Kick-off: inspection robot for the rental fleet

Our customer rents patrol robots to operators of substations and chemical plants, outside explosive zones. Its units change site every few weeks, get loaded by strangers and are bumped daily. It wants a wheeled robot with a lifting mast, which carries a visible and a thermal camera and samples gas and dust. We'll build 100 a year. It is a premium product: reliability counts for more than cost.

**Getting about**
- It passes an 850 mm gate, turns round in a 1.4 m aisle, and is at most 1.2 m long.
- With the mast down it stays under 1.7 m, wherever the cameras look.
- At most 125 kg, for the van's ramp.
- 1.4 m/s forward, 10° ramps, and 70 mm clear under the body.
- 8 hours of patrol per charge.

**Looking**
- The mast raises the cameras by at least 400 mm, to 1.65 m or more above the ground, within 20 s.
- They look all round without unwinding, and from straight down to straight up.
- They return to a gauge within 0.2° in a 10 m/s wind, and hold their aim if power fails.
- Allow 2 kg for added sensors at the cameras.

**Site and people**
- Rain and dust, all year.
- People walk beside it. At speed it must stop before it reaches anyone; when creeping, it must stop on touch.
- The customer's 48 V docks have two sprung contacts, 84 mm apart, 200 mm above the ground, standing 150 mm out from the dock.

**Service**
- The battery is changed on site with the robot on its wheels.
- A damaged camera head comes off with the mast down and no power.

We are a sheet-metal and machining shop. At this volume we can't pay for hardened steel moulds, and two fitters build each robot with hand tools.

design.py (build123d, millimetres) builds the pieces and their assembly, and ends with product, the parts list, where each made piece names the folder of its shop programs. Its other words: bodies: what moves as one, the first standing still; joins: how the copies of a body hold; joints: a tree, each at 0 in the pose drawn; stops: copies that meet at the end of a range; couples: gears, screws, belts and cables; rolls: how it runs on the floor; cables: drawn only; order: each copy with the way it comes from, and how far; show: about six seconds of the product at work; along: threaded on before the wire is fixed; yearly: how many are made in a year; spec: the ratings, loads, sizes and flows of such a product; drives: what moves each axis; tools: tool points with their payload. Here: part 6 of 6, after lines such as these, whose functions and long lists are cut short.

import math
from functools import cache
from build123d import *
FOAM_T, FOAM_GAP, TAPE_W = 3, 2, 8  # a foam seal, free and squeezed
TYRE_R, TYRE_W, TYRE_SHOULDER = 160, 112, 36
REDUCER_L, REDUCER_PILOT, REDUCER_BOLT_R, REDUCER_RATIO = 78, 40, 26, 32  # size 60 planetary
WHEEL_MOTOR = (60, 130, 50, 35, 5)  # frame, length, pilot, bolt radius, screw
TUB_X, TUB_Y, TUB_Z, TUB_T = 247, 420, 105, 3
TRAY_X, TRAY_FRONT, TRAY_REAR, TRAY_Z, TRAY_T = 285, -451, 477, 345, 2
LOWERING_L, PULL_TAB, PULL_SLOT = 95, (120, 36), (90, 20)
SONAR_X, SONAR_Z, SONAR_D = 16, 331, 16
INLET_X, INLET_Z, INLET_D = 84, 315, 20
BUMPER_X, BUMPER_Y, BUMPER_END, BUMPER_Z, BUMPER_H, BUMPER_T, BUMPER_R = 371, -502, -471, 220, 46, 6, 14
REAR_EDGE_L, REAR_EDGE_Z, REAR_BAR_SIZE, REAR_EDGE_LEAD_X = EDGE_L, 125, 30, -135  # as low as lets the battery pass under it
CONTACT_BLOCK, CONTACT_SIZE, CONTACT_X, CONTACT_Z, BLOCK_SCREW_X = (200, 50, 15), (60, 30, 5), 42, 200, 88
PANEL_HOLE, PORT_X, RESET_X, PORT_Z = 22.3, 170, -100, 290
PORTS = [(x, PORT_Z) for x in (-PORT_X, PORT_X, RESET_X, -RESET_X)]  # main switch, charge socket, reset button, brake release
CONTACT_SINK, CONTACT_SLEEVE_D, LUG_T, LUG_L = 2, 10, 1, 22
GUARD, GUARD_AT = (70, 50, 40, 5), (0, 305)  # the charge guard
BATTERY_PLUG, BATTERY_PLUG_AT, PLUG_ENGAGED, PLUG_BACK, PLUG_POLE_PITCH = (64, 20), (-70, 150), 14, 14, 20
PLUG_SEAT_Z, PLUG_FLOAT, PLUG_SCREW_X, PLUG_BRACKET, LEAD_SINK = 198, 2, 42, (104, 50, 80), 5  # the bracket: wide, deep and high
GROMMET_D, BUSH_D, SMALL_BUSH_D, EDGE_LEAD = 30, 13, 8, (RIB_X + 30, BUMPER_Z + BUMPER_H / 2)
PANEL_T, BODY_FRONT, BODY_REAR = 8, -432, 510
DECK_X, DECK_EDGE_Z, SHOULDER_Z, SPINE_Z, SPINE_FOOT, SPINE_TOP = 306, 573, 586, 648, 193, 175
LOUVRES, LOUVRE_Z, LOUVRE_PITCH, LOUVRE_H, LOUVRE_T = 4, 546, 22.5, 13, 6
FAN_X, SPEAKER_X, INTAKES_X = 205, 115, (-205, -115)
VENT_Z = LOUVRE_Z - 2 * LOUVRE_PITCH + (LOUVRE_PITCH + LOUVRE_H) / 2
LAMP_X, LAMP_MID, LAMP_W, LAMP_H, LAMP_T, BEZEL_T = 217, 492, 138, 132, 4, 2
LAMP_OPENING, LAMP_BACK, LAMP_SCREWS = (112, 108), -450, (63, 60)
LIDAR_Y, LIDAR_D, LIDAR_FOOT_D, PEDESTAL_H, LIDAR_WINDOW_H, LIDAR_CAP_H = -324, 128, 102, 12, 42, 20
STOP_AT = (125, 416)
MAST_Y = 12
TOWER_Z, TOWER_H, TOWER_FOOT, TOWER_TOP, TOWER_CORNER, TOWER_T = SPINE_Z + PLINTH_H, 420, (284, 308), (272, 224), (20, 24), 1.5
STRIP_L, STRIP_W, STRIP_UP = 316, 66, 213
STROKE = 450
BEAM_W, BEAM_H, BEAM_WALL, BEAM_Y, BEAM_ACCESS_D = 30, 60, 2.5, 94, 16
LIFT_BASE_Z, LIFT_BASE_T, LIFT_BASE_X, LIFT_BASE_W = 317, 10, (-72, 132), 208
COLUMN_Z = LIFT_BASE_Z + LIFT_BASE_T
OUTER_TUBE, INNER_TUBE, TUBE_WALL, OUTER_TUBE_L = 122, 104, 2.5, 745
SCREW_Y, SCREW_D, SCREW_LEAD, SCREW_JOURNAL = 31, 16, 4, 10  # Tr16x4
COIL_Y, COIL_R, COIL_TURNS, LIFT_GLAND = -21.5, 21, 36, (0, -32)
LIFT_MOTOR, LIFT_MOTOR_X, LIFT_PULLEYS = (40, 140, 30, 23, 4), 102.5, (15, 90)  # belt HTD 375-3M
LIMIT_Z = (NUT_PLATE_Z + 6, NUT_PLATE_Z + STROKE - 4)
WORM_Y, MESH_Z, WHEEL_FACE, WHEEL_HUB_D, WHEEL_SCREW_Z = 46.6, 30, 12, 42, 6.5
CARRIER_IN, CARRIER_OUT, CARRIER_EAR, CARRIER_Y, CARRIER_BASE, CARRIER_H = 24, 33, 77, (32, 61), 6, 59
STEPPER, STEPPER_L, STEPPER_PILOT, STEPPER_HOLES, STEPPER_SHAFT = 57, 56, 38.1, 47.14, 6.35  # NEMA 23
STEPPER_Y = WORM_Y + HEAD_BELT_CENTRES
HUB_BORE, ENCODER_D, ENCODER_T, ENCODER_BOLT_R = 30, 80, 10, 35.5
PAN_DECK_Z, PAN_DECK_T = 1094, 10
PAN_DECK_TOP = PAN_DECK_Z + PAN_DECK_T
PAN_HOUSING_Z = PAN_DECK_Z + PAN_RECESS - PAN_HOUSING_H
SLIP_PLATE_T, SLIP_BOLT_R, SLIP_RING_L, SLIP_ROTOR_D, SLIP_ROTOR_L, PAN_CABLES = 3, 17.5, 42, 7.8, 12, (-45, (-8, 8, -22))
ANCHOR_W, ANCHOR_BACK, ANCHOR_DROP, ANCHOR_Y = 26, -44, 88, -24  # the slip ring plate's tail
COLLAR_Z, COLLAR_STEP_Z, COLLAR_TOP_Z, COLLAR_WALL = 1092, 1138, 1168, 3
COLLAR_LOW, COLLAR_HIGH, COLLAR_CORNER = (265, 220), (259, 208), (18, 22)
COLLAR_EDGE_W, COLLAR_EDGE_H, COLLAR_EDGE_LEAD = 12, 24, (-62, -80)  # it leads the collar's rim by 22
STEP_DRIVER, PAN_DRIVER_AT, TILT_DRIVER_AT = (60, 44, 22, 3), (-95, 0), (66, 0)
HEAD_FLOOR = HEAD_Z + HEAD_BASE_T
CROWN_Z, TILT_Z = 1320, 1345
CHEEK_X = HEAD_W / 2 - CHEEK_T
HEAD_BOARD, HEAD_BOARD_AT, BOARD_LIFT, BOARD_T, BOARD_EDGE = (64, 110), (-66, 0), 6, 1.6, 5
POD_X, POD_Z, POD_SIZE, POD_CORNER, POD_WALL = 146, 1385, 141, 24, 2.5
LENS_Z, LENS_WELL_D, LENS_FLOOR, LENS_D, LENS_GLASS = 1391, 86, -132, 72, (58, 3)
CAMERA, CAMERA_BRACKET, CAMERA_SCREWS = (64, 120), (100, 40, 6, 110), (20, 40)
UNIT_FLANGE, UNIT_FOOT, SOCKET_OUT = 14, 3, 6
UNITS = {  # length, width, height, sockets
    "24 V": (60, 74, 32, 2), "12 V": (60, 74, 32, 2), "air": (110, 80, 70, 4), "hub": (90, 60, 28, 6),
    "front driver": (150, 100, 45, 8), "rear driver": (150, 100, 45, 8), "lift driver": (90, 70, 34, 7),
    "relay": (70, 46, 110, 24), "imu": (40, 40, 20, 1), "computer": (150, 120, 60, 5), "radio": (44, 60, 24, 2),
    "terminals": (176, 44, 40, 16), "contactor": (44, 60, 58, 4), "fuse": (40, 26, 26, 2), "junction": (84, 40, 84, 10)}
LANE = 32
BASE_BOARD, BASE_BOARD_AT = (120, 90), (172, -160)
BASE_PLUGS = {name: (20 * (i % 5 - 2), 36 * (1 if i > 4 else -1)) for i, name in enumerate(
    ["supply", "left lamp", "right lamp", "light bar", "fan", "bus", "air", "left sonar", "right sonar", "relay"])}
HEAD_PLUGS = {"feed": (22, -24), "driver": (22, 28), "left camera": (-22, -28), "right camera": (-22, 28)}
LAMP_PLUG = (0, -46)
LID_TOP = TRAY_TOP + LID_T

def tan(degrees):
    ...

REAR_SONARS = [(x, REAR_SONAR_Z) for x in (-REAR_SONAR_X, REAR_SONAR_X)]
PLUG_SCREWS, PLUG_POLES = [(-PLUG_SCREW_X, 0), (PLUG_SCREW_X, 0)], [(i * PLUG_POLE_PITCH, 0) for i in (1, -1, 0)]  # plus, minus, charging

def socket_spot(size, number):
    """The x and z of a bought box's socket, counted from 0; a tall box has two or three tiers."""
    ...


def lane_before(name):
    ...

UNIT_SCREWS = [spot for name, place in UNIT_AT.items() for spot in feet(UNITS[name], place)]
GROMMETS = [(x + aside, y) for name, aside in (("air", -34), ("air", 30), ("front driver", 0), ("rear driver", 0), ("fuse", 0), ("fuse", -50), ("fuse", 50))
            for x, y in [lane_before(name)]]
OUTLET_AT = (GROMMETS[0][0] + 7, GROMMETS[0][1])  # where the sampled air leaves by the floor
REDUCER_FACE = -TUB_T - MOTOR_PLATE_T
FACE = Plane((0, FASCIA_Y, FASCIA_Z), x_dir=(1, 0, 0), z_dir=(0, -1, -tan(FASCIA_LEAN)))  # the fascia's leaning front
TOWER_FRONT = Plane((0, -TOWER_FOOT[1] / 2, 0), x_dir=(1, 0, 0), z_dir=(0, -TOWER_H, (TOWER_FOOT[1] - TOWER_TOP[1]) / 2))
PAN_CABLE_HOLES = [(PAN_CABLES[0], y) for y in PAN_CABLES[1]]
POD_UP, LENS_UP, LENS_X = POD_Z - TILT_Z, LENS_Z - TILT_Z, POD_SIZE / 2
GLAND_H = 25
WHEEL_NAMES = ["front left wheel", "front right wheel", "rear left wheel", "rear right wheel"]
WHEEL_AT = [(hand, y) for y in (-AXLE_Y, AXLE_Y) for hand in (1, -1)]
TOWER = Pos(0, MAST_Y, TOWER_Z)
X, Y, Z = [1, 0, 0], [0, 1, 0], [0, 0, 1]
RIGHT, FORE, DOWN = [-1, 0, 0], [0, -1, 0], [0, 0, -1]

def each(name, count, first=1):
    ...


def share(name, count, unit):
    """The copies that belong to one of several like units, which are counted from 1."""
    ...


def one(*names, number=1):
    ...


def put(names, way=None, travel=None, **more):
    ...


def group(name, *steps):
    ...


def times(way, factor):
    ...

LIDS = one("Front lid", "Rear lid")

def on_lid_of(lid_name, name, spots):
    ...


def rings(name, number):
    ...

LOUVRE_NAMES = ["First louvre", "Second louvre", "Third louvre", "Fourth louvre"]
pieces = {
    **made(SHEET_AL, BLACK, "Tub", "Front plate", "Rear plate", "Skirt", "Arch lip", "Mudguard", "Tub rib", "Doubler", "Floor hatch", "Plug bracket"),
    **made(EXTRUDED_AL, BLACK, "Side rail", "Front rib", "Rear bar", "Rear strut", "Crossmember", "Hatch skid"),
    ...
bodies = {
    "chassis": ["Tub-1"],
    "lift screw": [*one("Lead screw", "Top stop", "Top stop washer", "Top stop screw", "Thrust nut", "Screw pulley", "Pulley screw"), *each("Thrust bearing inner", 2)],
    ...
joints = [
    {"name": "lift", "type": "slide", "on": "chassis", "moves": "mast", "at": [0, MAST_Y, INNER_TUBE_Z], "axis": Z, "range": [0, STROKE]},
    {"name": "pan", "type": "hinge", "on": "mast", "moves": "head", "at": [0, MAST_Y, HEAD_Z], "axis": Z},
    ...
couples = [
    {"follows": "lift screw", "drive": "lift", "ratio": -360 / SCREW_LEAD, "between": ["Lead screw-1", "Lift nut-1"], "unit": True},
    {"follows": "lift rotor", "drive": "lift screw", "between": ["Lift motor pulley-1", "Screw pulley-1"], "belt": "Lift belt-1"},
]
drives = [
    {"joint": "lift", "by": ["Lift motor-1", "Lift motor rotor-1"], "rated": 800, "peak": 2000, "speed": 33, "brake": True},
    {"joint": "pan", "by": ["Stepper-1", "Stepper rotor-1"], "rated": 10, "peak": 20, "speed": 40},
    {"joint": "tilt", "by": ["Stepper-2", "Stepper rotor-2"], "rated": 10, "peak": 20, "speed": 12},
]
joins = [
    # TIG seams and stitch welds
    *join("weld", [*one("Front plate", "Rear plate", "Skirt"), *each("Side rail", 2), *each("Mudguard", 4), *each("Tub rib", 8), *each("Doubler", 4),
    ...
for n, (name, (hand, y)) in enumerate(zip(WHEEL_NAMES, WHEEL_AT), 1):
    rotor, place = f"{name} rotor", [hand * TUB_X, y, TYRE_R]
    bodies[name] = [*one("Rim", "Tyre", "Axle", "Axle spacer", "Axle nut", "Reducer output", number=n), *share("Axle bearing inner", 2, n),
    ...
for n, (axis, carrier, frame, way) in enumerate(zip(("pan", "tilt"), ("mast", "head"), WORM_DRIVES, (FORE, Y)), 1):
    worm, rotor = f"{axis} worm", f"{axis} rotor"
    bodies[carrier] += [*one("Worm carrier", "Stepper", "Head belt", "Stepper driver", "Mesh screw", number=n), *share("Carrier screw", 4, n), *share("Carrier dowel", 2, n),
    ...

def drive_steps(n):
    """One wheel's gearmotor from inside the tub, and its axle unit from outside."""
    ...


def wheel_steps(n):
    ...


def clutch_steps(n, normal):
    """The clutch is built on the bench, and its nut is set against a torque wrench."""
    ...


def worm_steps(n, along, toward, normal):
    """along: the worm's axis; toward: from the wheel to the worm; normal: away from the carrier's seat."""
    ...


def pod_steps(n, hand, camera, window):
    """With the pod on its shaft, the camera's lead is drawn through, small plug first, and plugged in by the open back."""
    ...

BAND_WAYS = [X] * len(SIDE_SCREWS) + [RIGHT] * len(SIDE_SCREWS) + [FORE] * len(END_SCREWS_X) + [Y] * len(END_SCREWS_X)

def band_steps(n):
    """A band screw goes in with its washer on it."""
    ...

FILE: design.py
def pad_steps(row, place):
    """The four pairs of pads of one tube, the last two on springs; grease holds them until the tubes are nested."""
    steps = []
    for face, way in enumerate((X, Y, RIGHT, FORE)):
        pair = 2 * row + face % 2 + 1
        under_pad = [share(name, 2, pair) for name in (["Pad shim"] if face < 2 else ["Spring shim", "Pad spring"])]
        steps += [place(names, way) for names in (*under_pad, share("Guide pad", 2, 4 * row + face + 1))]
    return steps


def sides_steps(name, travel):
    """Copies that alternate between the left and the right side."""
    return [put(name[0::2], X, travel), put(name[1::2], RIGHT, travel)]


order = [
    put("Tub-1"), put(each("Floor nut", 8) + each("Lowering nut", 4), Z, 10), put(each("Tub rib", 8), Z, 250), *sides_steps(each("Doubler", 4), 20),
    *[step for n in (1, 2) for step in (group(f"beam {n}", put(f"Crossmember-{n}"), put(each("Crossmember nut", 8)[n - 1::2], DOWN, 65)), put(f"@beam {n}", Z, 100))],
    group("plug bracket", put("Plug bracket-1"), put(each("Plug nut", 2), DOWN, 10)), put("@plug bracket", Y, 20),
    put("Front plate-1", FORE, 30), put(each("Front rib", 2), FORE, 30),
    group("rear plate", put("Rear plate-1"), put(each("Block nut", 2), FORE, 10), put(each("Guard stud", 2), Y, 15)), put("@rear plate", Y, 30),
    group("skirt", put("Skirt-1"), *[put(f"Band nut-{n}", times(way, -1), 10) for n, way in enumerate(BAND_WAYS, 1)], put(each("Lid nut", 8), DOWN, 10)),
    put("@skirt", Z, 50),
    *sides_steps(each("Mudguard", 4), 60), *sides_steps(each("Side rail", 2), 60), *sides_steps(each("Arch lip", 4), 20),
    *[step for post, screw in zip(each("Tie post", 4), each("Tie post screw", 4)) for step in (put(post, Z, 20), put(screw, DOWN, 15))],
    group("rear bumper", group("rear bar", put("Rear bar-1"), put(each("Rear strut", 4), FORE, 20)), put("@rear bar"), put("Small bush-6", FORE, 12),
          put(one("Rear edge rail", "Rear edge"), Y, 20), put(each("Rear edge screw", 3), FORE, 45)),
    put("Small bush-5", Y, 12), put("@rear bumper", Y, 30), put(each("Rear strut screw", 4), path=[times(FORE, 35), times(Z, 350)]),
    put(each("Rear sonar", 2), Y, 25), put("Battery plug-1", Z, 40), put(each("Plug screw", 2), Z, 12),
    group("nose", put("Nose-1"), put(each("Nose insert", 4), Y, 12), put(each("Ultrasonic sensor", 2) + one("Air inlet", "Dust inlet"), FORE, 40), put(each("Inlet nut", 2), Y, 35)),
    put("@nose", FORE, 50), put(each("Nose screw", 4), Y, 40), put("Small bush-7", FORE, 30), put("Air outlet-1", DOWN, 35), put("Inlet nut-3", Z, 35),
    group("bumper", put("Bumper rail-1"), put(each("Bumper post", 2), Z, 20), put("Bumper bar-1", FORE, 60), put(each("Bumper strut", 2) + each("Bumper spacer", 4), Y, 50),
          put(one("Edge rail", "Sensing edge"), FORE, 20), put(each("Edge screw", 3), Y, 12)),
    put("@bumper", FORE, 60), put(each("Bumper bolt", 4), Y, 100),
    *[put(f"Strut screw-{n}", path=[times(Y, 35), times(way, 40), times(Z, 220)]) for n, way in ((1, X), (2, RIGHT))],
    group("contacts", put("Contact block-1"), put(each("Charge contact", 2), Y, 10), put(each("Contact screw", 2), Y, 40),
          *[put(each(name, 2), FORE, 35) for name in ("Contact sleeve", "Contact washer", "Contact nut")]),
    put("@contacts", Y, 30), put(each("Block screw", 2), Y, 25), put(each("Cable lug", 2), FORE, 20), put(each("Lug washer", 2), FORE, 20), put(each("Contact nut", 2, 3), FORE, 20),
    put(one("Main switch", "Charge socket", "Reset button", "Brake release"), Y, 55), put(each("Panel nut", 4), FORE, 50),
    put("Charge guard-1", FORE, 20), put(each("Guard nut", 2), FORE, 45),
    *[step for n in range(1, 5) for step in drive_steps(n)],
    group("lift",
          put(one("Lead screw", "Lift nut")), put("Nut plate-1", Z, 500), put(each("Lift nut screw", 4), DOWN, 25), put("Top stop-1", Z, 15), put("Top stop washer-1", Z, 10),
          put("Top stop screw-1", Z, 25),
          put("Inner tube-1", Z, 500), put(each("Nut plate screw", 4), DOWN, 30), *pad_steps(0, lambda names, way: put(names, way, 15)),
          put("Thrust housing-1", DOWN, 70), put(rings("Thrust bearing", 2), DOWN, 60), put(rings("Thrust bearing", 1), DOWN, 50), put("Thrust nut-1", DOWN, 40),
          group("lift foot", put("Lift base-1"), put(each("Buffer", 2), Z, 15), put("Cable gland-1", DOWN, 12), put("Coil tube-1", Z, 15)),
          put("@lift foot", DOWN, 640), put(each("Thrust washer", 4), DOWN, 10), put(each("Thrust housing screw", 4), DOWN, 25),
          group("column", put("Outer tube-1"), *pad_steps(1, lambda names, way: put(names, path=[times(way, -12), times(Z, 70)]))),
          put("@column", Z, 780), put(each("Outer tube screw", 4), DOWN, 30), put(each("Limit sensor", 2), FORE, 15), put(each("Limit sensor nut", 2), FORE, 35),
          put(one("Lift motor", "Lift motor rotor"), Z, 40), put(each("Lift motor screw", 4), Z, 30), put(each("Motor washer", 4), DOWN, 10), put(each("Lift motor nut", 4), DOWN, 10),
          put(one("Screw pulley", "Lift motor pulley"), DOWN, 30), put(each("Pulley screw", 2), path=[times(X, 48), times(DOWN, 40)]), put("Lift belt-1", in_place="wound")),
    put("@lift", Z, 120), put(each("Lift base screw", 8), Z, 30),
    *[group(name, put(name), put(on_lid_of(name, "Unit nut", UNIT_SCREWS) + each("Board nut", 4) * (name == LIDS[0]), DOWN, 10),
            put(on_lid_of(name, "Grommet", GROMMETS), Z, 15)) for name in LIDS],
    *[put(f"@{name}", Z, 120) for name in LIDS], put(each("Lid screw", 8), Z, 15),
    put([*each("Wheel driver", 2), *one("Converter 24 V", "Converter 12 V", "Air sensor box", "Safety relay", "Inertial unit", "Computer", "Ethernet hub", "Radio",
                                        "Lift driver", "Contactor", "Terminal block", "Fuse holder", "Junction box")], Z, 120),
    put(each("Unit screw", len(UNIT_SCREWS)), Z, 12), put(each("Board spacer", 4), Z, 15), put("Base board-1", Z, 100), put(each("Board screw", 4), Z, 15),
    group("body",
          group("fascia", put("Fascia-1"), put("Visor-1", list(FACE.z_dir), 20), put(each("Lamp bezel", 2), FORE, 50), put(each("Lamp diffuser", 2), FORE, 50),
                put(each("Lamp insert", 8), Y, 10), put(each("Lamp board", 2), Y, 30), put(each("Lamp board screw", 8), Y, 12)),
          put("@fascia"), put("End band-1", DOWN, 20), put(one("Left panel", "Right panel"), Y, 20), put(each("Side band", 2), DOWN, 60),
          group("stern", put("Rear panel-1"), put("Rear sill-1", FORE, 20), put("End band-2", DOWN, 20), put(each("Rear louvre", LOUVRES), Y, 15),
                put(each("Rear insert", 16) + each("Filter mat", 3), FORE, 12), put(one("Speaker", "Fan") + each("Filter grille", 2), FORE, 20),
                put(each("Speaker screw", 4) + each("Fan screw", 4) + each("Grille screw", 8), FORE, 35)),
          put("@stern", Y, 70),
          group("deck", put("Deck cover-1"), put(each("Hatch frame", 2), DOWN, 80), put(each("Hatch insert", 16) + each("Hatch gasket", 2), Z, 10)), put("@deck", Z, 80), put(each("Shoulder reflector", 2), Z, 20),
          put(one("Side window", *LOUVRE_NAMES), X, 15), put(one("Side window", *LOUVRE_NAMES, number=2), RIGHT, 15),
          group("tower", put("Tower-1"), put("Tower back-1", Y, 20), put("Tower lid-1", DOWN, 430), put("Tower foot-1", DOWN, 20),
                put("Tower strip-1", path=[times(Y, 70), times(DOWN, 420)]), put("Light bar-1", path=[times(Y, 70), times(DOWN, 420)]), put("Tower curb-1", Z, 50)),
          put("Plinth-1", Z, 20), put("@tower", Z, 20), put(each("Deck washer", 6), DOWN, 10), put(each("Tower screw", 6), DOWN, 35),
          put(one("Stop button", "Stop button head"), Z, 55), put("Panel nut-5", DOWN, 50)),
    put("Band tape-1", in_place="wound"), put("@body", Z, 760), *[step for n in range(1, len(BAND_WAYS) + 1) for step in band_steps(n)],
    group("lidar", put("Front hatch-1"), put("Lidar pedestal-1", Z, 20), put(one("Lidar", "Lidar cap"), Z, 20), put(each("Deck washer", 3, 7), DOWN, 10),
          put(each("Lidar screw", 3), DOWN, 35), put("Lidar bush-1", DOWN, 12)),
    put("@lidar", Z, 25), group("rear hatch", put("Rear hatch-1"), put("Hatch knob-1", Z, 10), put("Knob screw-1", DOWN, 12)), put("@rear hatch", Z, 25), put(each("Hatch screw", 16), Z, 10),
    group("column cap", put("Column cap-1"), put("Column seal-1", DOWN, 15)), put("@column cap", Z, 40), put("Wiper-1", Z, 20), put("Wiper clamp-1", Z, 20),
    put(each("Column cap screw", 4) + each("Wiper screw", 4), Z, 25), put("Mast flange-1", Z, 20), put(each("Flange screw", 4), Z, 35),
    group("pan unit", put("Pan housing-1"), put(rings("Pan bearing", 1), Z, 60), put("Pan spacer-1", Z, 45), put(rings("Pan bearing", 2), Z, 25), put("Spindle-1", DOWN, 170),
          put(one("Encoder", "Encoder ring"), DOWN, 20), put("Slip ring coupling-1", DOWN, 12), put("Slip ring plate-1", DOWN, 10), put(each("Pan encoder screw", 4), DOWN, 25),
          put(one("Slip ring", "Slip ring rotor"), path=[times(DOWN, 20), times(Y, 70)]), put(each("Slip ring screw", 3), DOWN, 10),
          put("Cable gland-2", DOWN, 12), put("Gland nut-1", path=[times(Z, 10), times(Y, 40)]),
          put("Pan deck-1", Z, 120), put(each("Pan housing screw", 4), Z, 25), put(each("Small bush", 4), Z, 12), put("Collar tape-1", in_place="wound"),
          put("Collar edge-1", DOWN, 200)),
    put("@pan unit", Z, 200), put(each("Pan deck screw", 4), Z, 25), put("Wheel spacer-1", Z, 115), put("Spindle key-1", RIGHT, 15), clutch_steps(1, Z), put("@clutch 1", Z, 105),
    put("Worm wheel screw-1", FORE, 12), *worm_steps(1, FORE, X, Z), put("Seal sleeve-1", Z, 70), put("Stepper driver-1", Z, 30), put(each("Stepper driver screw", 2), Z, 14),
    put("Collar-1", Z, 120), put(each("Sealing washer", 4), Z, 12), put(each("Collar screw", 4), Z, 75), put(each("Blanking plug", 4), Z, 10), put("Pan seal-1", Z, 50),
    group("head",
          group("tilt axle", put("Tilt shaft-1"), put("Tilt key-1", Z, 15), clutch_steps(2, RIGHT), put("@clutch 2", X, 85), put("Worm wheel screw-2", Y, 12),
                put(one("Encoder", "Encoder ring", number=2), RIGHT, 60)),
          put("Cheek-1"), put(rings("Tilt bearing", 1), RIGHT, 15), put("@tilt axle", RIGHT, 50), *worm_steps(2, Y, DOWN, RIGHT),
          group("right cheek", put("Cheek-2"), put(rings("Tilt bearing", 2), X, 15)), put("@right cheek", RIGHT, 50), put(each("Tilt encoder screw", 4), X, 20),
          *sides_steps(each("Tilt seal", 2), 35),
          group("head floor", put("Head base-1"), put(["Stepper driver-2", *share("Board spacer", 4, 2), *each("Cheek dowel", 4)], Z, 20), put("Head board-1", Z, 20),
                put(share("Board screw", 4, 2) + share("Stepper driver screw", 2, 2), Z, 15)),
          put("@head floor", DOWN, 40), put(each("Cheek screw", 6), DOWN, 30)),
    put("@head", Z, 40), put("Spindle nut-1", path=[times(Z, 20), times(FORE, 120)]),
    *pod_steps(1, "Left", "Zoom camera-1", "Glass window-1"), *pod_steps(2, "Right", "Thermal camera-1", "Germanium window-1"),
    group("hood", put("Hood-1"), put("Hood lip-1", DOWN, 20)), put("@hood", Z, 230), put(each("Crown screw", 2), Z, 12), put(each("Hood screw", 4), Y, 12),
    group("battery", group("floor hatch", put("Floor hatch-1"), put(each("Hatch skid", 2), DOWN, 25)),
          put("@floor hatch"), put(each("Battery stud", 4) + each("Floor drain", 2), DOWN, 18), put("Floor gasket-1", Z, 25),
          put(each("Floor washer", 8) + each("Lowering washer", 4), Z, 5), put("Battery-1", Z, 30), put(each("Battery nut", 4), Z, 85)),
    put("@battery", DOWN, 200), put(each("Lowering screw", 4), DOWN, LOWERING_L + 2), put(each("Floor screw", 8), DOWN, 15),
    *[step for n in range(1, 5) for step in wheel_steps(n)],
]

# ---------------------------------------------------------------- cables and hoses, all
LOOM_X, LOOM_Z, LOOM_PITCH, OVERHEAD_Z, UNDER_LID_Z, HANGING_Z = 250, 400, 8, 440, 300, 470
PLUG_LEAD_Z = 240


def station(body, point, way):
    return [body, [round(v, 1) for v in point], [round(v, 3) for v in way.normalized()]]


def cable(d, finish, *route):
    """A run through its corners, rounded to three diameters. A name in the route is the body that carries what follows."""
    body, spots = "chassis", []
    for item in route:
        if isinstance(item, str):
            body = item
        else:
            spots.append((body, Vector(*item)))
    legs = [b - a for (_, a), (_, b) in zip(spots, spots[1:])]
    wanted = [0, *[3.2 * d * tan(a.get_angle(b) / 2) + 0.5 for a, b in zip(legs, legs[1:])], 0]
    room = [min(1, (leg.length - 1) / (a + b + 1e-6)) for leg, a, b in zip(legs, wanted, wanted[1:])]
    through = [station(*spots[0], legs[0])]
    for i, (body, corner) in enumerate(spots[1:-1], 1):
        reach = wanted[i] * min(room[i - 1:i + 1])
        through += [station(body, corner + legs[i + j].normalized() * reach * (2 * j + 1), legs[i + j]) for j in (-1, 0)]
    return {"d": d, "finish": f"{finish} rubber", "through": [*through, station(*spots[-1], legs[-1])]}


def socket(name, number, aside=0):
    """From a socket on a lid into the lane before its row."""
    (x, lane), (along, z) = lane_before(name), socket_spot(UNITS[name], number)
    return [(x + along, lane + LANE, LID_TOP + z), (x + along + aside, lane, LID_TOP + z)]


def rising(x, y, z, to):
    return [(x, y, z), (x, y, to)]


def base_plug(name):
    x, y = (a + b for a, b in zip(BASE_BOARD_AT, BASE_PLUGS[name]))
    return rising(x, y, LID_TOP + BOARD_LIFT + BOARD_T, LOOM_Z)


def head_plug(name, height):
    x, y = (a + b for a, b in zip(HEAD_BOARD_AT, HEAD_PLUGS[name]))
    return rising(x, y + MAST_Y, HEAD_FLOOR + BOARD_LIFT + BOARD_T, HEAD_FLOOR + height)


def loom(d, finish, start, end):
    """Two leads meet in their common lane, or in the bundle that runs along the nearer side of the tray."""
    (x0, y0, _), (x1, y1, _) = start[-1], end[-1]
    if abs(y0 - y1) <= LOOM_PITCH:
        return cable(d, finish, *start, *end[::-1])
    hand = 1 if max(x0, x1) > 100 else -1
    layer, place = divmod(next(BUNDLES[hand]), 4)
    x, z = hand * (LOOM_X + LOOM_PITCH * place), LOOM_Z + LOOM_PITCH * layer
    return cable(d, finish, *start, (x, y0, z), (x, y1, z), *end[::-1])


def through_grommet(number, aside, z, to=LOOM_Z):
    """Up from that height under the rear lid, through one of the three grommets before the fuse."""
    x, y = GROMMETS[4 + number]
    return rising(x + aside[0], y + aside[1], z, to)


def fuse_lead(number, z):
    """From the fuse holder down through the middle grommet."""
    lead = socket("fuse", number, 4 - 8 * number)
    return [*lead, (*lead[-1][:2], z)]


def battery_lead(number):
    """Up from a pole of the battery's plug; the leads stay in the robot when the pack comes out."""
    x, y = (a + b for a, b in zip(BATTERY_PLUG_AT, PLUG_POLES[number]))
    return rising(x, y, PLUG_SEAT_Z + PLUG_BACK - LEAD_SINK, PLUG_LEAD_Z)


def junction(number):
    """From a socket of the junction box, clear of the boxes beside it."""
    lead = socket("junction", number)
    return [*lead, (*lead[-1][:2], OVERHEAD_Z)]


def port_lead(number, length, aside=0):
    """From the back of a switch in the rear plate."""
    x, z = PORTS[number]
    return [(x + aside, TUB_Y + TUB_T - length - out, z) for out in (0, 45)]


def motor_cable(hand, y):
    lead = socket("front driver" if y < 0 else "rear driver", 4 if hand > 0 else 3, -4 * hand)
    x = hand * (TUB_X + REDUCER_FACE - REDUCER_L - 0.68 * WHEEL_MOTOR[1])
    return cable(8, "orange", *lead, (*lead[-1][:2], UNDER_LID_Z - 10 * hand), *rising(x, y, TYRE_R + WHEEL_MOTOR[0] / 2 + 12, UNDER_LID_Z - 10 * hand)[::-1])


def from_nose(x, y, z, aside):
    """From behind the nose up through the grommet nearest the middle."""
    gx, gy = GROMMETS[1][0] + aside[0], GROMMETS[1][1] + aside[1]
    return [(x, y, z), (x, gy, z), *[(gx, gy, z)] * (abs(x - gx) > 25), (gx, gy, LOOM_Z)]


def air_hose(hand):
    lead = socket("air", 3, -4) if hand > 0 else socket("air", 0, 2)
    x, y, _ = lead[-1]
    return cable(6, "white", *lead, *[(x, y, INLET_Z)] * (hand > 0), (hand * INLET_X, y, INLET_Z), (hand * INLET_X, TRAY_FRONT + 30, INLET_Z))


def mast_cable():
    """A coiled cable between two glands: its lower part stands in the coil tube, its upper part draws out into the inner tube."""
    y, foot, count, anchor = MAST_Y + COIL_Y, COLUMN_Z + 22, 4 * COIL_TURNS, ANCHOR_Z
    rise, gland, low = (anchor - GLAND_H - 40 - foot) / count, MAST_Y + LIFT_GLAND[1], LIFT_BASE_Z - BEAM_H - 12
    feed = cable(7, "black", *junction(2), *through_grommet(2, (-5, 0), low, OVERHEAD_Z)[::-1], (0, gland, low), (0, gland, COLUMN_Z))
    tail = [station("mast", (0, MAST_Y + aside, z), Vector(Z)) for aside, z in ((ANCHOR_Y, anchor - GLAND_H - 4), (ANCHOR_Y, anchor + 6), (0, SLIP_RING_END))]
    turns = [station("chassis" if i <= count / 2 else "mast", Vector(COIL_R * math.sin(a), y - COIL_R * math.cos(a), foot + i * rise),
                     Vector(math.cos(a), math.sin(a), rise / (COIL_R * math.pi / 2))) for i in range(1, count + 1) for a in [i * math.pi / 2]]
    return feed | {"through": feed["through"] + turns + tail}


def collar_edge_lead():
    """Up through the pan deck and down again inside the mast, to the top gland, where two cores of the mast cable take it on."""
    (x, y), (x1, y1), z = COLLAR_EDGE_LEAD, PAN_CABLE_HOLES[2], PAN_DECK_Z - COLLAR_EDGE_H / 2
    rim = COLLAR_WALL + FOAM_GAP + COLLAR_EDGE_W - COLLAR_LOW[1] / 2
    return cable(3, "yellow", "mast", (x, MAST_Y + rim, z), *rising(x, MAST_Y + y, z, PAN_DECK_TOP + 14),
                 *rising(x1, MAST_Y + y1, PAN_DECK_TOP + 14, ANCHOR_Z + 24), *rising(-5, MAST_Y + ANCHOR_Y, ANCHOR_Z + 24, ANCHOR_Z + 5))


def from_rear_sonar(n, up, grommet, aside, to=LOOM_Z):
    x, z = REAR_SONARS[n]
    return [*[(x, TUB_Y + TUB_T - out, z + up) for out in (16, 50)], *through_grommet(grommet, aside, z + 24 + up, to)]


def from_rear_edge():
    """Through its bar and the rear plate, and up by the rear driver's grommet."""
    (x, y), z = GROMMETS[3], TRAY_Z - 25
    return [(REAR_EDGE_LEAD_X, TRAY_REAR + REAR_BAR_SIZE, REAR_EDGE_Z), *rising(REAR_EDGE_LEAD_X, TUB_Y - 30, REAR_EDGE_Z, z), *rising(x, y - 8, z, LOOM_Z)]


def guard_socket(number, z):
    """From a socket of the charge guard down to that height."""
    x, out = socket_spot(GUARD, number)
    return rising(GUARD_AT[0] + x, TUB_Y - out, GUARD_AT[1] - GUARD[1] / 2 - SOCKET_OUT, z)


def step_driver_socket(n, number, out):
    """n: 0 for pan, 1 for tilt; both drivers have their sockets toward the mast's axis."""
    (x, _), inward, floor = (PAN_DRIVER_AT, TILT_DRIVER_AT)[n], (1, -1)[n], (PAN_DECK_TOP, HEAD_FLOOR)[n]
    along, z = socket_spot(STEP_DRIVER, number)
    return [(x + inward * (STEP_DRIVER[1] / 2 + SOCKET_OUT + more), MAST_Y + along, floor + z) for more in (0, out)]


def under_pan_deck(n, z):
    """From the pan driver down through one of the deck's holes, between the bearing housing and the inner tube."""
    x, y = PAN_CABLE_HOLES[n]
    lead = step_driver_socket(0, n, 0)[0]
    return [lead, (x, y + MAST_Y, lead[2]), (x, y + MAST_Y, z)]


def camera_cable(hand, name):
    """Up in a slack loop, into the tilt shaft by its slot, out into the pod and round to the camera's back."""
    x, back = hand * (POD_X + LENS_X), MAST_Y + CAMERA[1] / 2
    lead = head_plug(name, 70)
    return cable(4, "blue", "head", *lead, (hand * 10, MAST_Y + 45, TILT_Z - 85), "pods", (hand * 10, MAST_Y, TILT_Z - 45), (hand * 10, MAST_Y, TILT_Z),
                 (hand * (POD_X + 32), MAST_Y, TILT_Z), (x, back + 30, TILT_Z), (x, back + 30, LENS_Z), (x, back, LENS_Z))


BUNDLES = {hand: iter(range(99)) for hand in (1, -1)}
SLIP_RING_END = PAN_HOUSING_Z - ENCODER_T - SLIP_PLATE_T - SLIP_RING_L
ANCHOR_Z = SLIP_RING_END + SLIP_RING_L - ANCHOR_DROP
RESET_WAY, LUG_Y = (GROMMETS[3][0], GROMMETS[3][1] + 8), TUB_Y + TUB_T - 9
SENSOR_END, STRIP_FOOT = MAST_Y - OUTER_TUBE / 2 - 28, (TOWER * TOWER_FRONT.offset(-TOWER_T - 6).location * Pos(0, STRIP_UP - STRIP_L / 2 + 30)).position
TILT_MOTOR_END = (CHEEK_X - MESH_Z, MAST_Y + CARRIER_IN - STEPPER_L, TILT_Z - STEPPER_Y)
PAN_MOTOR_END = (STEPPER_Y - 14, MAST_Y - CARRIER_IN + STEPPER_L, PAN_DECK_TOP + 13)

# Supply rails; each branch has its fuse in the terminal block. A cable of several cores is drawn as one
#   48 V, 60 A: battery > its plug, live only while the pilot contact is mated > fuse > main switch > terminal block > both converters
#   48 V switched: terminal block > contactor, which first charges the drivers through its resistor > terminal block > two wheel drivers (2 x 10 A, 30 A peak each)
#     and the lift driver (3 A, 10 A peak)
#   24 V, 10 A: converter > terminal block > safety relay (0.5 A with the contactor's coil) > brake release (1.2 A); junction box > mast cable > slip ring >
#     head board > 12 V for both cameras (0.6 A)
#   24 V logic, never switched: the safety relay's branch of the terminal block > the supply plug of each servo driver (3 x 0.2 A) > its encoders and the
#     limit sensors, so that the relay still sees the wheels and the mast while the contactor is open
#   24 V switched: safety relay > junction box > mast cable > pan driver, and two ways of the slip ring > head board > tilt driver (2 x 2 A)
#   12 V, 10 A: converter > terminal block > computer (3 A), hub with lidar (1 A), radio (0.5 A), and junction box > base board (2 A) and rear sonars
#   charging, 20 A: dock contacts or socket > charge guard > battery. The guard's diode keeps the bare contacts dead.
# Motors, brakes and encoders; every brake closes without power
#   wheels: one orange hybrid cable each (phases, brake, encoder) from the front or rear driver, which passes both encoders on to the safety relay by a lead of its own
#   lift: one hybrid cable from the lift driver, which also reads both limit sensors and passes the lower one on to the safety relay
#   pan and tilt: one stepper driver each, with its motor cable and its ring encoder; the worms lock themselves
#   The key switch at the rear opens the wheels' brakes, so that the robot can be pushed; the battery keeps a reserve for it. Its break contact trips the
#     safety relay and bars the reset. Its 24 V comes from an output of that relay, which the stop button, an edge or more than 0.5 m/s cuts until the key is turned off.
# Signals
#   CAN: computer > inertial unit > base board > front driver > rear driver > lift driver; computer > charge guard (docked, charging current) > battery (charge left)
#   RS-485: base board > air sensor box, and junction box > both rear sonars and, by the mast cable, both stepper drivers
#   Ethernet: hub > computer, radio, lidar, and two links by the junction box > mast cable > slip ring > head board > both cameras
#   The cameras' own plugs, 9 x 3, pass the tilt shaft and its bushes; the stepper drivers' leads end in ferrules, which pass the small bushes.
#   A TVS array at each of the base board's three bus plugs guards its CAN and RS-485 drivers. The base board biases the idle RS-485 line.
#   The base board switches both lamps, the light bar and the fan, and reads the front ultrasonic sensors and the safety relay. The computer drives the speaker.
# Stop circuit
#   The stop button (two break contacts) and the front and rear edges trip the safety relay. The wheels are ramped down at 2.5 m/s2, half of what would tip the
#     raised mast; at rest, or after 0.7 s, it takes the torque off all three servo drivers, lets the brakes fall and drops both switched rails.
#     It resets only if the contactor's mirror contact shows it open.
#   It watches the four encoders: more than 0.2 m/s, from which the robot stops within an edge's 20 mm, is allowed only forward, with the mast down, and after
#     1.5 m of travel with the zones of the lidar and of both front sonars clear. These reach 1.5 m ahead, against a stop of 0.65 m with 0.1 s of delay.
#     The sonars see what lies under the lidar's rays: at 1.5 m down to 60 above the floor, and from 0.7 m on down to 200 and wider than the tyres.
#     The drivers never brake harder than that ramp.
#   While the two sides run against each other it allows 0.1 m/s, since the corners swing at 2.1 times the wheels' speed.
#     Unless the lift's lower sensor shows the mast down, it keeps the torque off the wheels.
#   Reversing needs both rear sonars' zones clear. These reach 0.4 m, and span 850 at the rear edge: the shell's corners and both tyres' tracks. They are muted only
#     for the last 0.4 m into the dock, where the relay holds the drivers to 0.1 m/s and 10 N m a wheel, 250 N in all.
#   The collar edge, by two cores of the mast cable and the junction box, makes the relay stop the sinking mast within 2 mm of its 19; the mast may then only rise.
#   The relay's sockets: 0 supply, 1 and 6 contactor, 2 stop button, 3 and 7 front and rear edge, 4 base board, 5 reset, 8 switched 24 V, 9 and 10 wheel torque
#     off and limit, 11 and 13 lift, 12 lidar, 14 and 15 front sonars, 16 and 17 rear sonars, 18 and 19 wheel encoders, 20 collar edge, 21 and 22 brake release.
# Air: filtered inlet > gas sensors, open inlet > dust counter, both > outlet in the floor.
# Cooling: two filtered intakes at the right of the tail > body > fan at its left; foam tape shuts the slit between skirt and band.
cables = [
    cable(8, "red", *battery_lead(0), *fuse_lead(1, PLUG_LEAD_Z)[::-1]),
    loom(8, "black", socket("terminals", 0), [*battery_lead(1), *through_grommet(1, (-6, 0), PLUG_LEAD_Z)]),
    cable(8, "red", *fuse_lead(0, PORT_Z - 20), *port_lead(0, 45, 5)[::-1]),
    loom(8, "red", socket("terminals", 1), [*port_lead(0, 45, -5), *through_grommet(1, (6, 0), PORT_Z)]),
    cable(8, "black", *battery_lead(2), (-28, GROMMETS[4][1], PLUG_LEAD_Z), *guard_socket(0, PLUG_LEAD_Z)[::-1]),
    *[cable(5, finish, *rising(s * CONTACT_X, LUG_Y, CONTACT_Z + LUG_L, 246), *guard_socket(number, 246)[::-1]) for s, number, finish in ((-1, 1, "black"), (1, 2, "red"))],
    cable(8, "black", *port_lead(1, 28), (PORT_X - 60, TUB_Y - 72, 240), *guard_socket(3, 240)[::-1]),
    loom(4, "violet", socket("computer", 4), [*guard_socket(4, 252), *through_grommet(2, (3, 7), 252)]),
    *[loom(d, finish, socket("terminals", i), socket(name, number)) for i, d, finish, name, number in (
        (2, 8, "black", "front driver", 0), (3, 8, "black", "rear driver", 0), (5, 5, "black", "24 V", 0), (6, 5, "black", "24 V", 1),
        (7, 6, "black", "relay", 0), (8, 5, "black", "12 V", 0), (9, 5, "black", "12 V", 1), (10, 8, "red", "contactor", 0), (11, 8, "red", "contactor", 1),
        (12, 5, "black", "computer", 0), (13, 4, "black", "hub", 0), (14, 6, "black", "lift driver", 0), (15, 4, "black", "radio", 1))],
    *[cable(3, "grey", *from_rear_sonar(n, -2, 2, (8, 4 * n - 4), OVERHEAD_Z), *junction(6 + n)[::-1]) for n in (0, 1)],
    *[loom(3, "yellow", socket("relay", 16 + n), from_rear_sonar(n, 2, 0, (0, 16 * n - 8))) for n in (0, 1)],
    *[loom(3, "black", socket(*to), [*port_lead(3, 40, 4 * n - 6), *through_grommet(2, (3 * n - 4.5, -8), PORT_Z)])
      for n, to in enumerate((("relay", 21), ("relay", 22), ("front driver", 6), ("rear driver", 6)))],
    *[motor_cable(hand, y) for hand, y in WHEEL_AT],
    loom(6, "orange", socket("lift driver", 1), [(LIFT_MOTOR_X, MAST_Y + SCREW_Y - LIFT_MOTOR[0] / 2 - out, COLUMN_Z + 0.68 * LIFT_MOTOR[1]) for out in (12, 45)]),

    loom(3, "grey", socket("lift driver", 3), [(0, SENSOR_END - out, LIMIT_Z[0]) for out in (0, 14)]),
    loom(3, "grey", socket("lift driver", 4), [*[(0, SENSOR_END - out, LIMIT_Z[1]) for out in (0, 12)], (0, SENSOR_END - 12, HANGING_Z)]),
    *[loom(4, finish, socket(*a), socket(*b)) for finish, a, b in (
        ("violet", ("computer", 1), ("imu", 0)), ("violet", ("front driver", 1), ("rear driver", 1)), ("violet", ("rear driver", 5), ("lift driver", 2)),
        ("blue", ("hub", 1), ("computer", 2)), ("blue", ("hub", 2), ("radio", 0)))],
    *[loom(4, "yellow", socket("relay", number), socket(*to)) for number, to in (
        (1, ("contactor", 2)), (6, ("contactor", 3)), (9, ("front driver", 2)), (10, ("rear driver", 2)), (11, ("lift driver", 5)), (13, ("lift driver", 6)),
        (18, ("front driver", 7)), (19, ("rear driver", 7)))],
    *[loom(4, finish, base_plug(plug), socket(*to)) for finish, plug, to in (
        ("violet", "bus", ("imu", 0)), ("violet", "bus", ("front driver", 5)), ("grey", "air", ("air", 2)), ("yellow", "relay", ("relay", 4)))],
    *[loom(d, finish, lead, junction(number)) for d, finish, lead, number in (
        (5, "black", socket("terminals", 4), 0), (5, "black", base_plug("supply"), 1), (5, "yellow", socket("relay", 8), 3),
        (4, "blue", socket("hub", 4), 4), (4, "blue", socket("hub", 5), 5), (3, "yellow", socket("relay", 20), 8))],
    loom(5, "yellow", socket("relay", 2), rising(*STOP_AT, SPINE_Z - 45, HANGING_Z)),
    loom(4, "yellow", socket("relay", 3), from_nose(EDGE_LEAD[0], BUMPER_Y - BUMPER_T, EDGE_LEAD[1], (-4, -6))),
    loom(4, "yellow", socket("relay", 7), from_rear_edge()),
    loom(3, "yellow", socket("relay", 5), [*port_lead(2, 40), *rising(*RESET_WAY, TRAY_Z - 25, LOOM_Z)]),
    loom(3, "yellow", socket("relay", 12), rising(4, LIDAR_Y, SPINE_Z + PEDESTAL_H, HANGING_Z)),
    loom(6, "blue", socket("hub", 3), rising(-2, LIDAR_Y, SPINE_Z + PEDESTAL_H, HANGING_Z)),
    *[loom(3, "grey", base_plug(f"{name} sonar"), from_nose(hand * SONAR_X, TRAY_FRONT + 16, SONAR_Z, (-3, 3 + 3 * hand))) for name, hand in (("left", 1), ("right", -1))],
    *[loom(3, "yellow", socket("relay", number), from_nose(hand * SONAR_X, TRAY_FRONT + 16, SONAR_Z - 4, (-7, 3 + 3 * hand))) for number, hand in ((14, 1), (15, -1))],
    *[loom(4, "black", base_plug(f"{name} lamp"), [(hand * LAMP_X + LAMP_PLUG[0], LAMP_BACK + BOARD_T + out, LAMP_MID + LAMP_PLUG[1]) for out in (0, 36)]) for name, hand in (("left", 1), ("right", -1))],
    loom(3, "black", base_plug("light bar"), [tuple(STRIP_FOOT), (0, STRIP_FOOT.Y, STRIP_FOOT.Z - 20), (0, SENSOR_END - 25, TOWER_Z), (0, SENSOR_END - 25, HANGING_Z)]),
    loom(3, "black", base_plug("fan"), [*[(FAN_X + out, BODY_REAR - PANEL_T - 20, VENT_Z) for out in (40, 60)], (FAN_X + 60, TUB_Y + 10, VENT_Z)]),
    loom(3, "black", socket("computer", 3), [(SPEAKER_X, BODY_REAR - PANEL_T - out, VENT_Z) for out in (36, 70)]),
    *[loom(4, "red", socket("terminals", 7), socket(name, 0)) for name in ("front driver", "rear driver", "lift driver")],
    *[air_hose(hand) for hand in (1, -1)],
    cable(6, "white", *socket("air", 1, OUTLET_AT[0] - socket("air", 1)[0][0]), (*OUTLET_AT, TUB_Z + 30)),
    mast_cable(), collar_edge_lead(),
    cable(4, "black", "mast", *under_pan_deck(0, SLIP_RING_END + 12), (-11, MAST_Y - 2, SLIP_RING_END + 12)),
    cable(3, "grey", "mast", *under_pan_deck(1, PAN_HOUSING_Z + 4), (1 - ENCODER_D / 2, MAST_Y + PAN_CABLE_HOLES[1][1], PAN_HOUSING_Z - ENCODER_T / 2)),
    cable(4, "orange", "mast", *step_driver_socket(0, 2, 16), *[(x, MAST_Y + 78, PAN_MOTOR_END[2]) for x in (-50, PAN_MOTOR_END[0])], PAN_MOTOR_END),
    cable(6, "black", "head", *rising(0, MAST_Y, SLIP_RING_END + SLIP_RING_L + SLIP_ROTOR_L, HEAD_FLOOR + 42), *head_plug("feed", 42)[::-1]),
    cable(4, "black", "head", *head_plug("driver", 32), (-5, MAST_Y + 42, HEAD_FLOOR + 22), *step_driver_socket(1, 2, 18)[::-1]),
    cable(3, "grey", "head", *rising(ENCODER_T / 2 - CHEEK_X, MAST_Y, TILT_Z - ENCODER_D / 2, HEAD_FLOOR + 90), (22, MAST_Y, HEAD_FLOOR + 60), *step_driver_socket(1, 1, 16)[::-1]),
    cable(4, "orange", "head", *step_driver_socket(1, 0, 18), (20, MAST_Y - 62, HEAD_FLOOR + 30), (TILT_MOTOR_END[0], MAST_Y - 62, TILT_MOTOR_END[2]), TILT_MOTOR_END),
    camera_cable(1, "left camera"), camera_cable(-1, "right camera"),
]

product = {
    "name": "Wheeled lifting-mast inspection robot",
    "yearly": 100,
    "pieces": pieces,
    "bodies": bodies,
    "joins": joins,
    "joints": joints,
    "couples": couples,
    "drives": drives,
    "stops": [{"joint": "lift", "at": 0, "between": ["Nut plate-1", "Buffer-1"]}, {"joint": "lift", "at": STROKE, "between": ["Lift nut-1", "Top stop-1"]}],
    "rolls": {"along": FORE, "wheels": [[name, f"Tyre-{n}"] for n, name in enumerate(WHEEL_NAMES, 1)]},
    "tools": [{"on": "Zoom camera-1", "at": [POD_X + LENS_X, MAST_Y + LENS_FLOOR, LENS_Z], "payload_kg": 2}],
    "cables": cables,
    "order": order,
    "show": [
        {"move": {"roll": 600}, "seconds": 1.5},
        {"light": True, "seconds": 0.3},
        {"move": {"lift": STROKE}, "seconds": 1.5},
        {"move": {"pan": 70, "tilt": 30}, "seconds": 1},
        {"move": {"pan": -110, "tilt": -40}, "seconds": 1.5},
        {"move": {"pan": 0, "tilt": 0, "lift": 0}, "seconds": 1.5},
    ],
    "spec": {
        "grams": 97000,
        "size": [1087, 743, 1462],
        "volts": 48,
        "run_hours": 8,
        "flows": [*[{"of": "air", "in": [x, TRAY_FRONT - 4, INLET_Z], "out": [x, TRAY_FRONT + 28, INLET_Z], "bore": 3} for x in (-INLET_X, INLET_X)],
                  {"of": "air", "in": [*OUTLET_AT, TUB_Z + 28], "out": [*OUTLET_AT, TUB_Z - 4], "bore": 3}],
    },
}
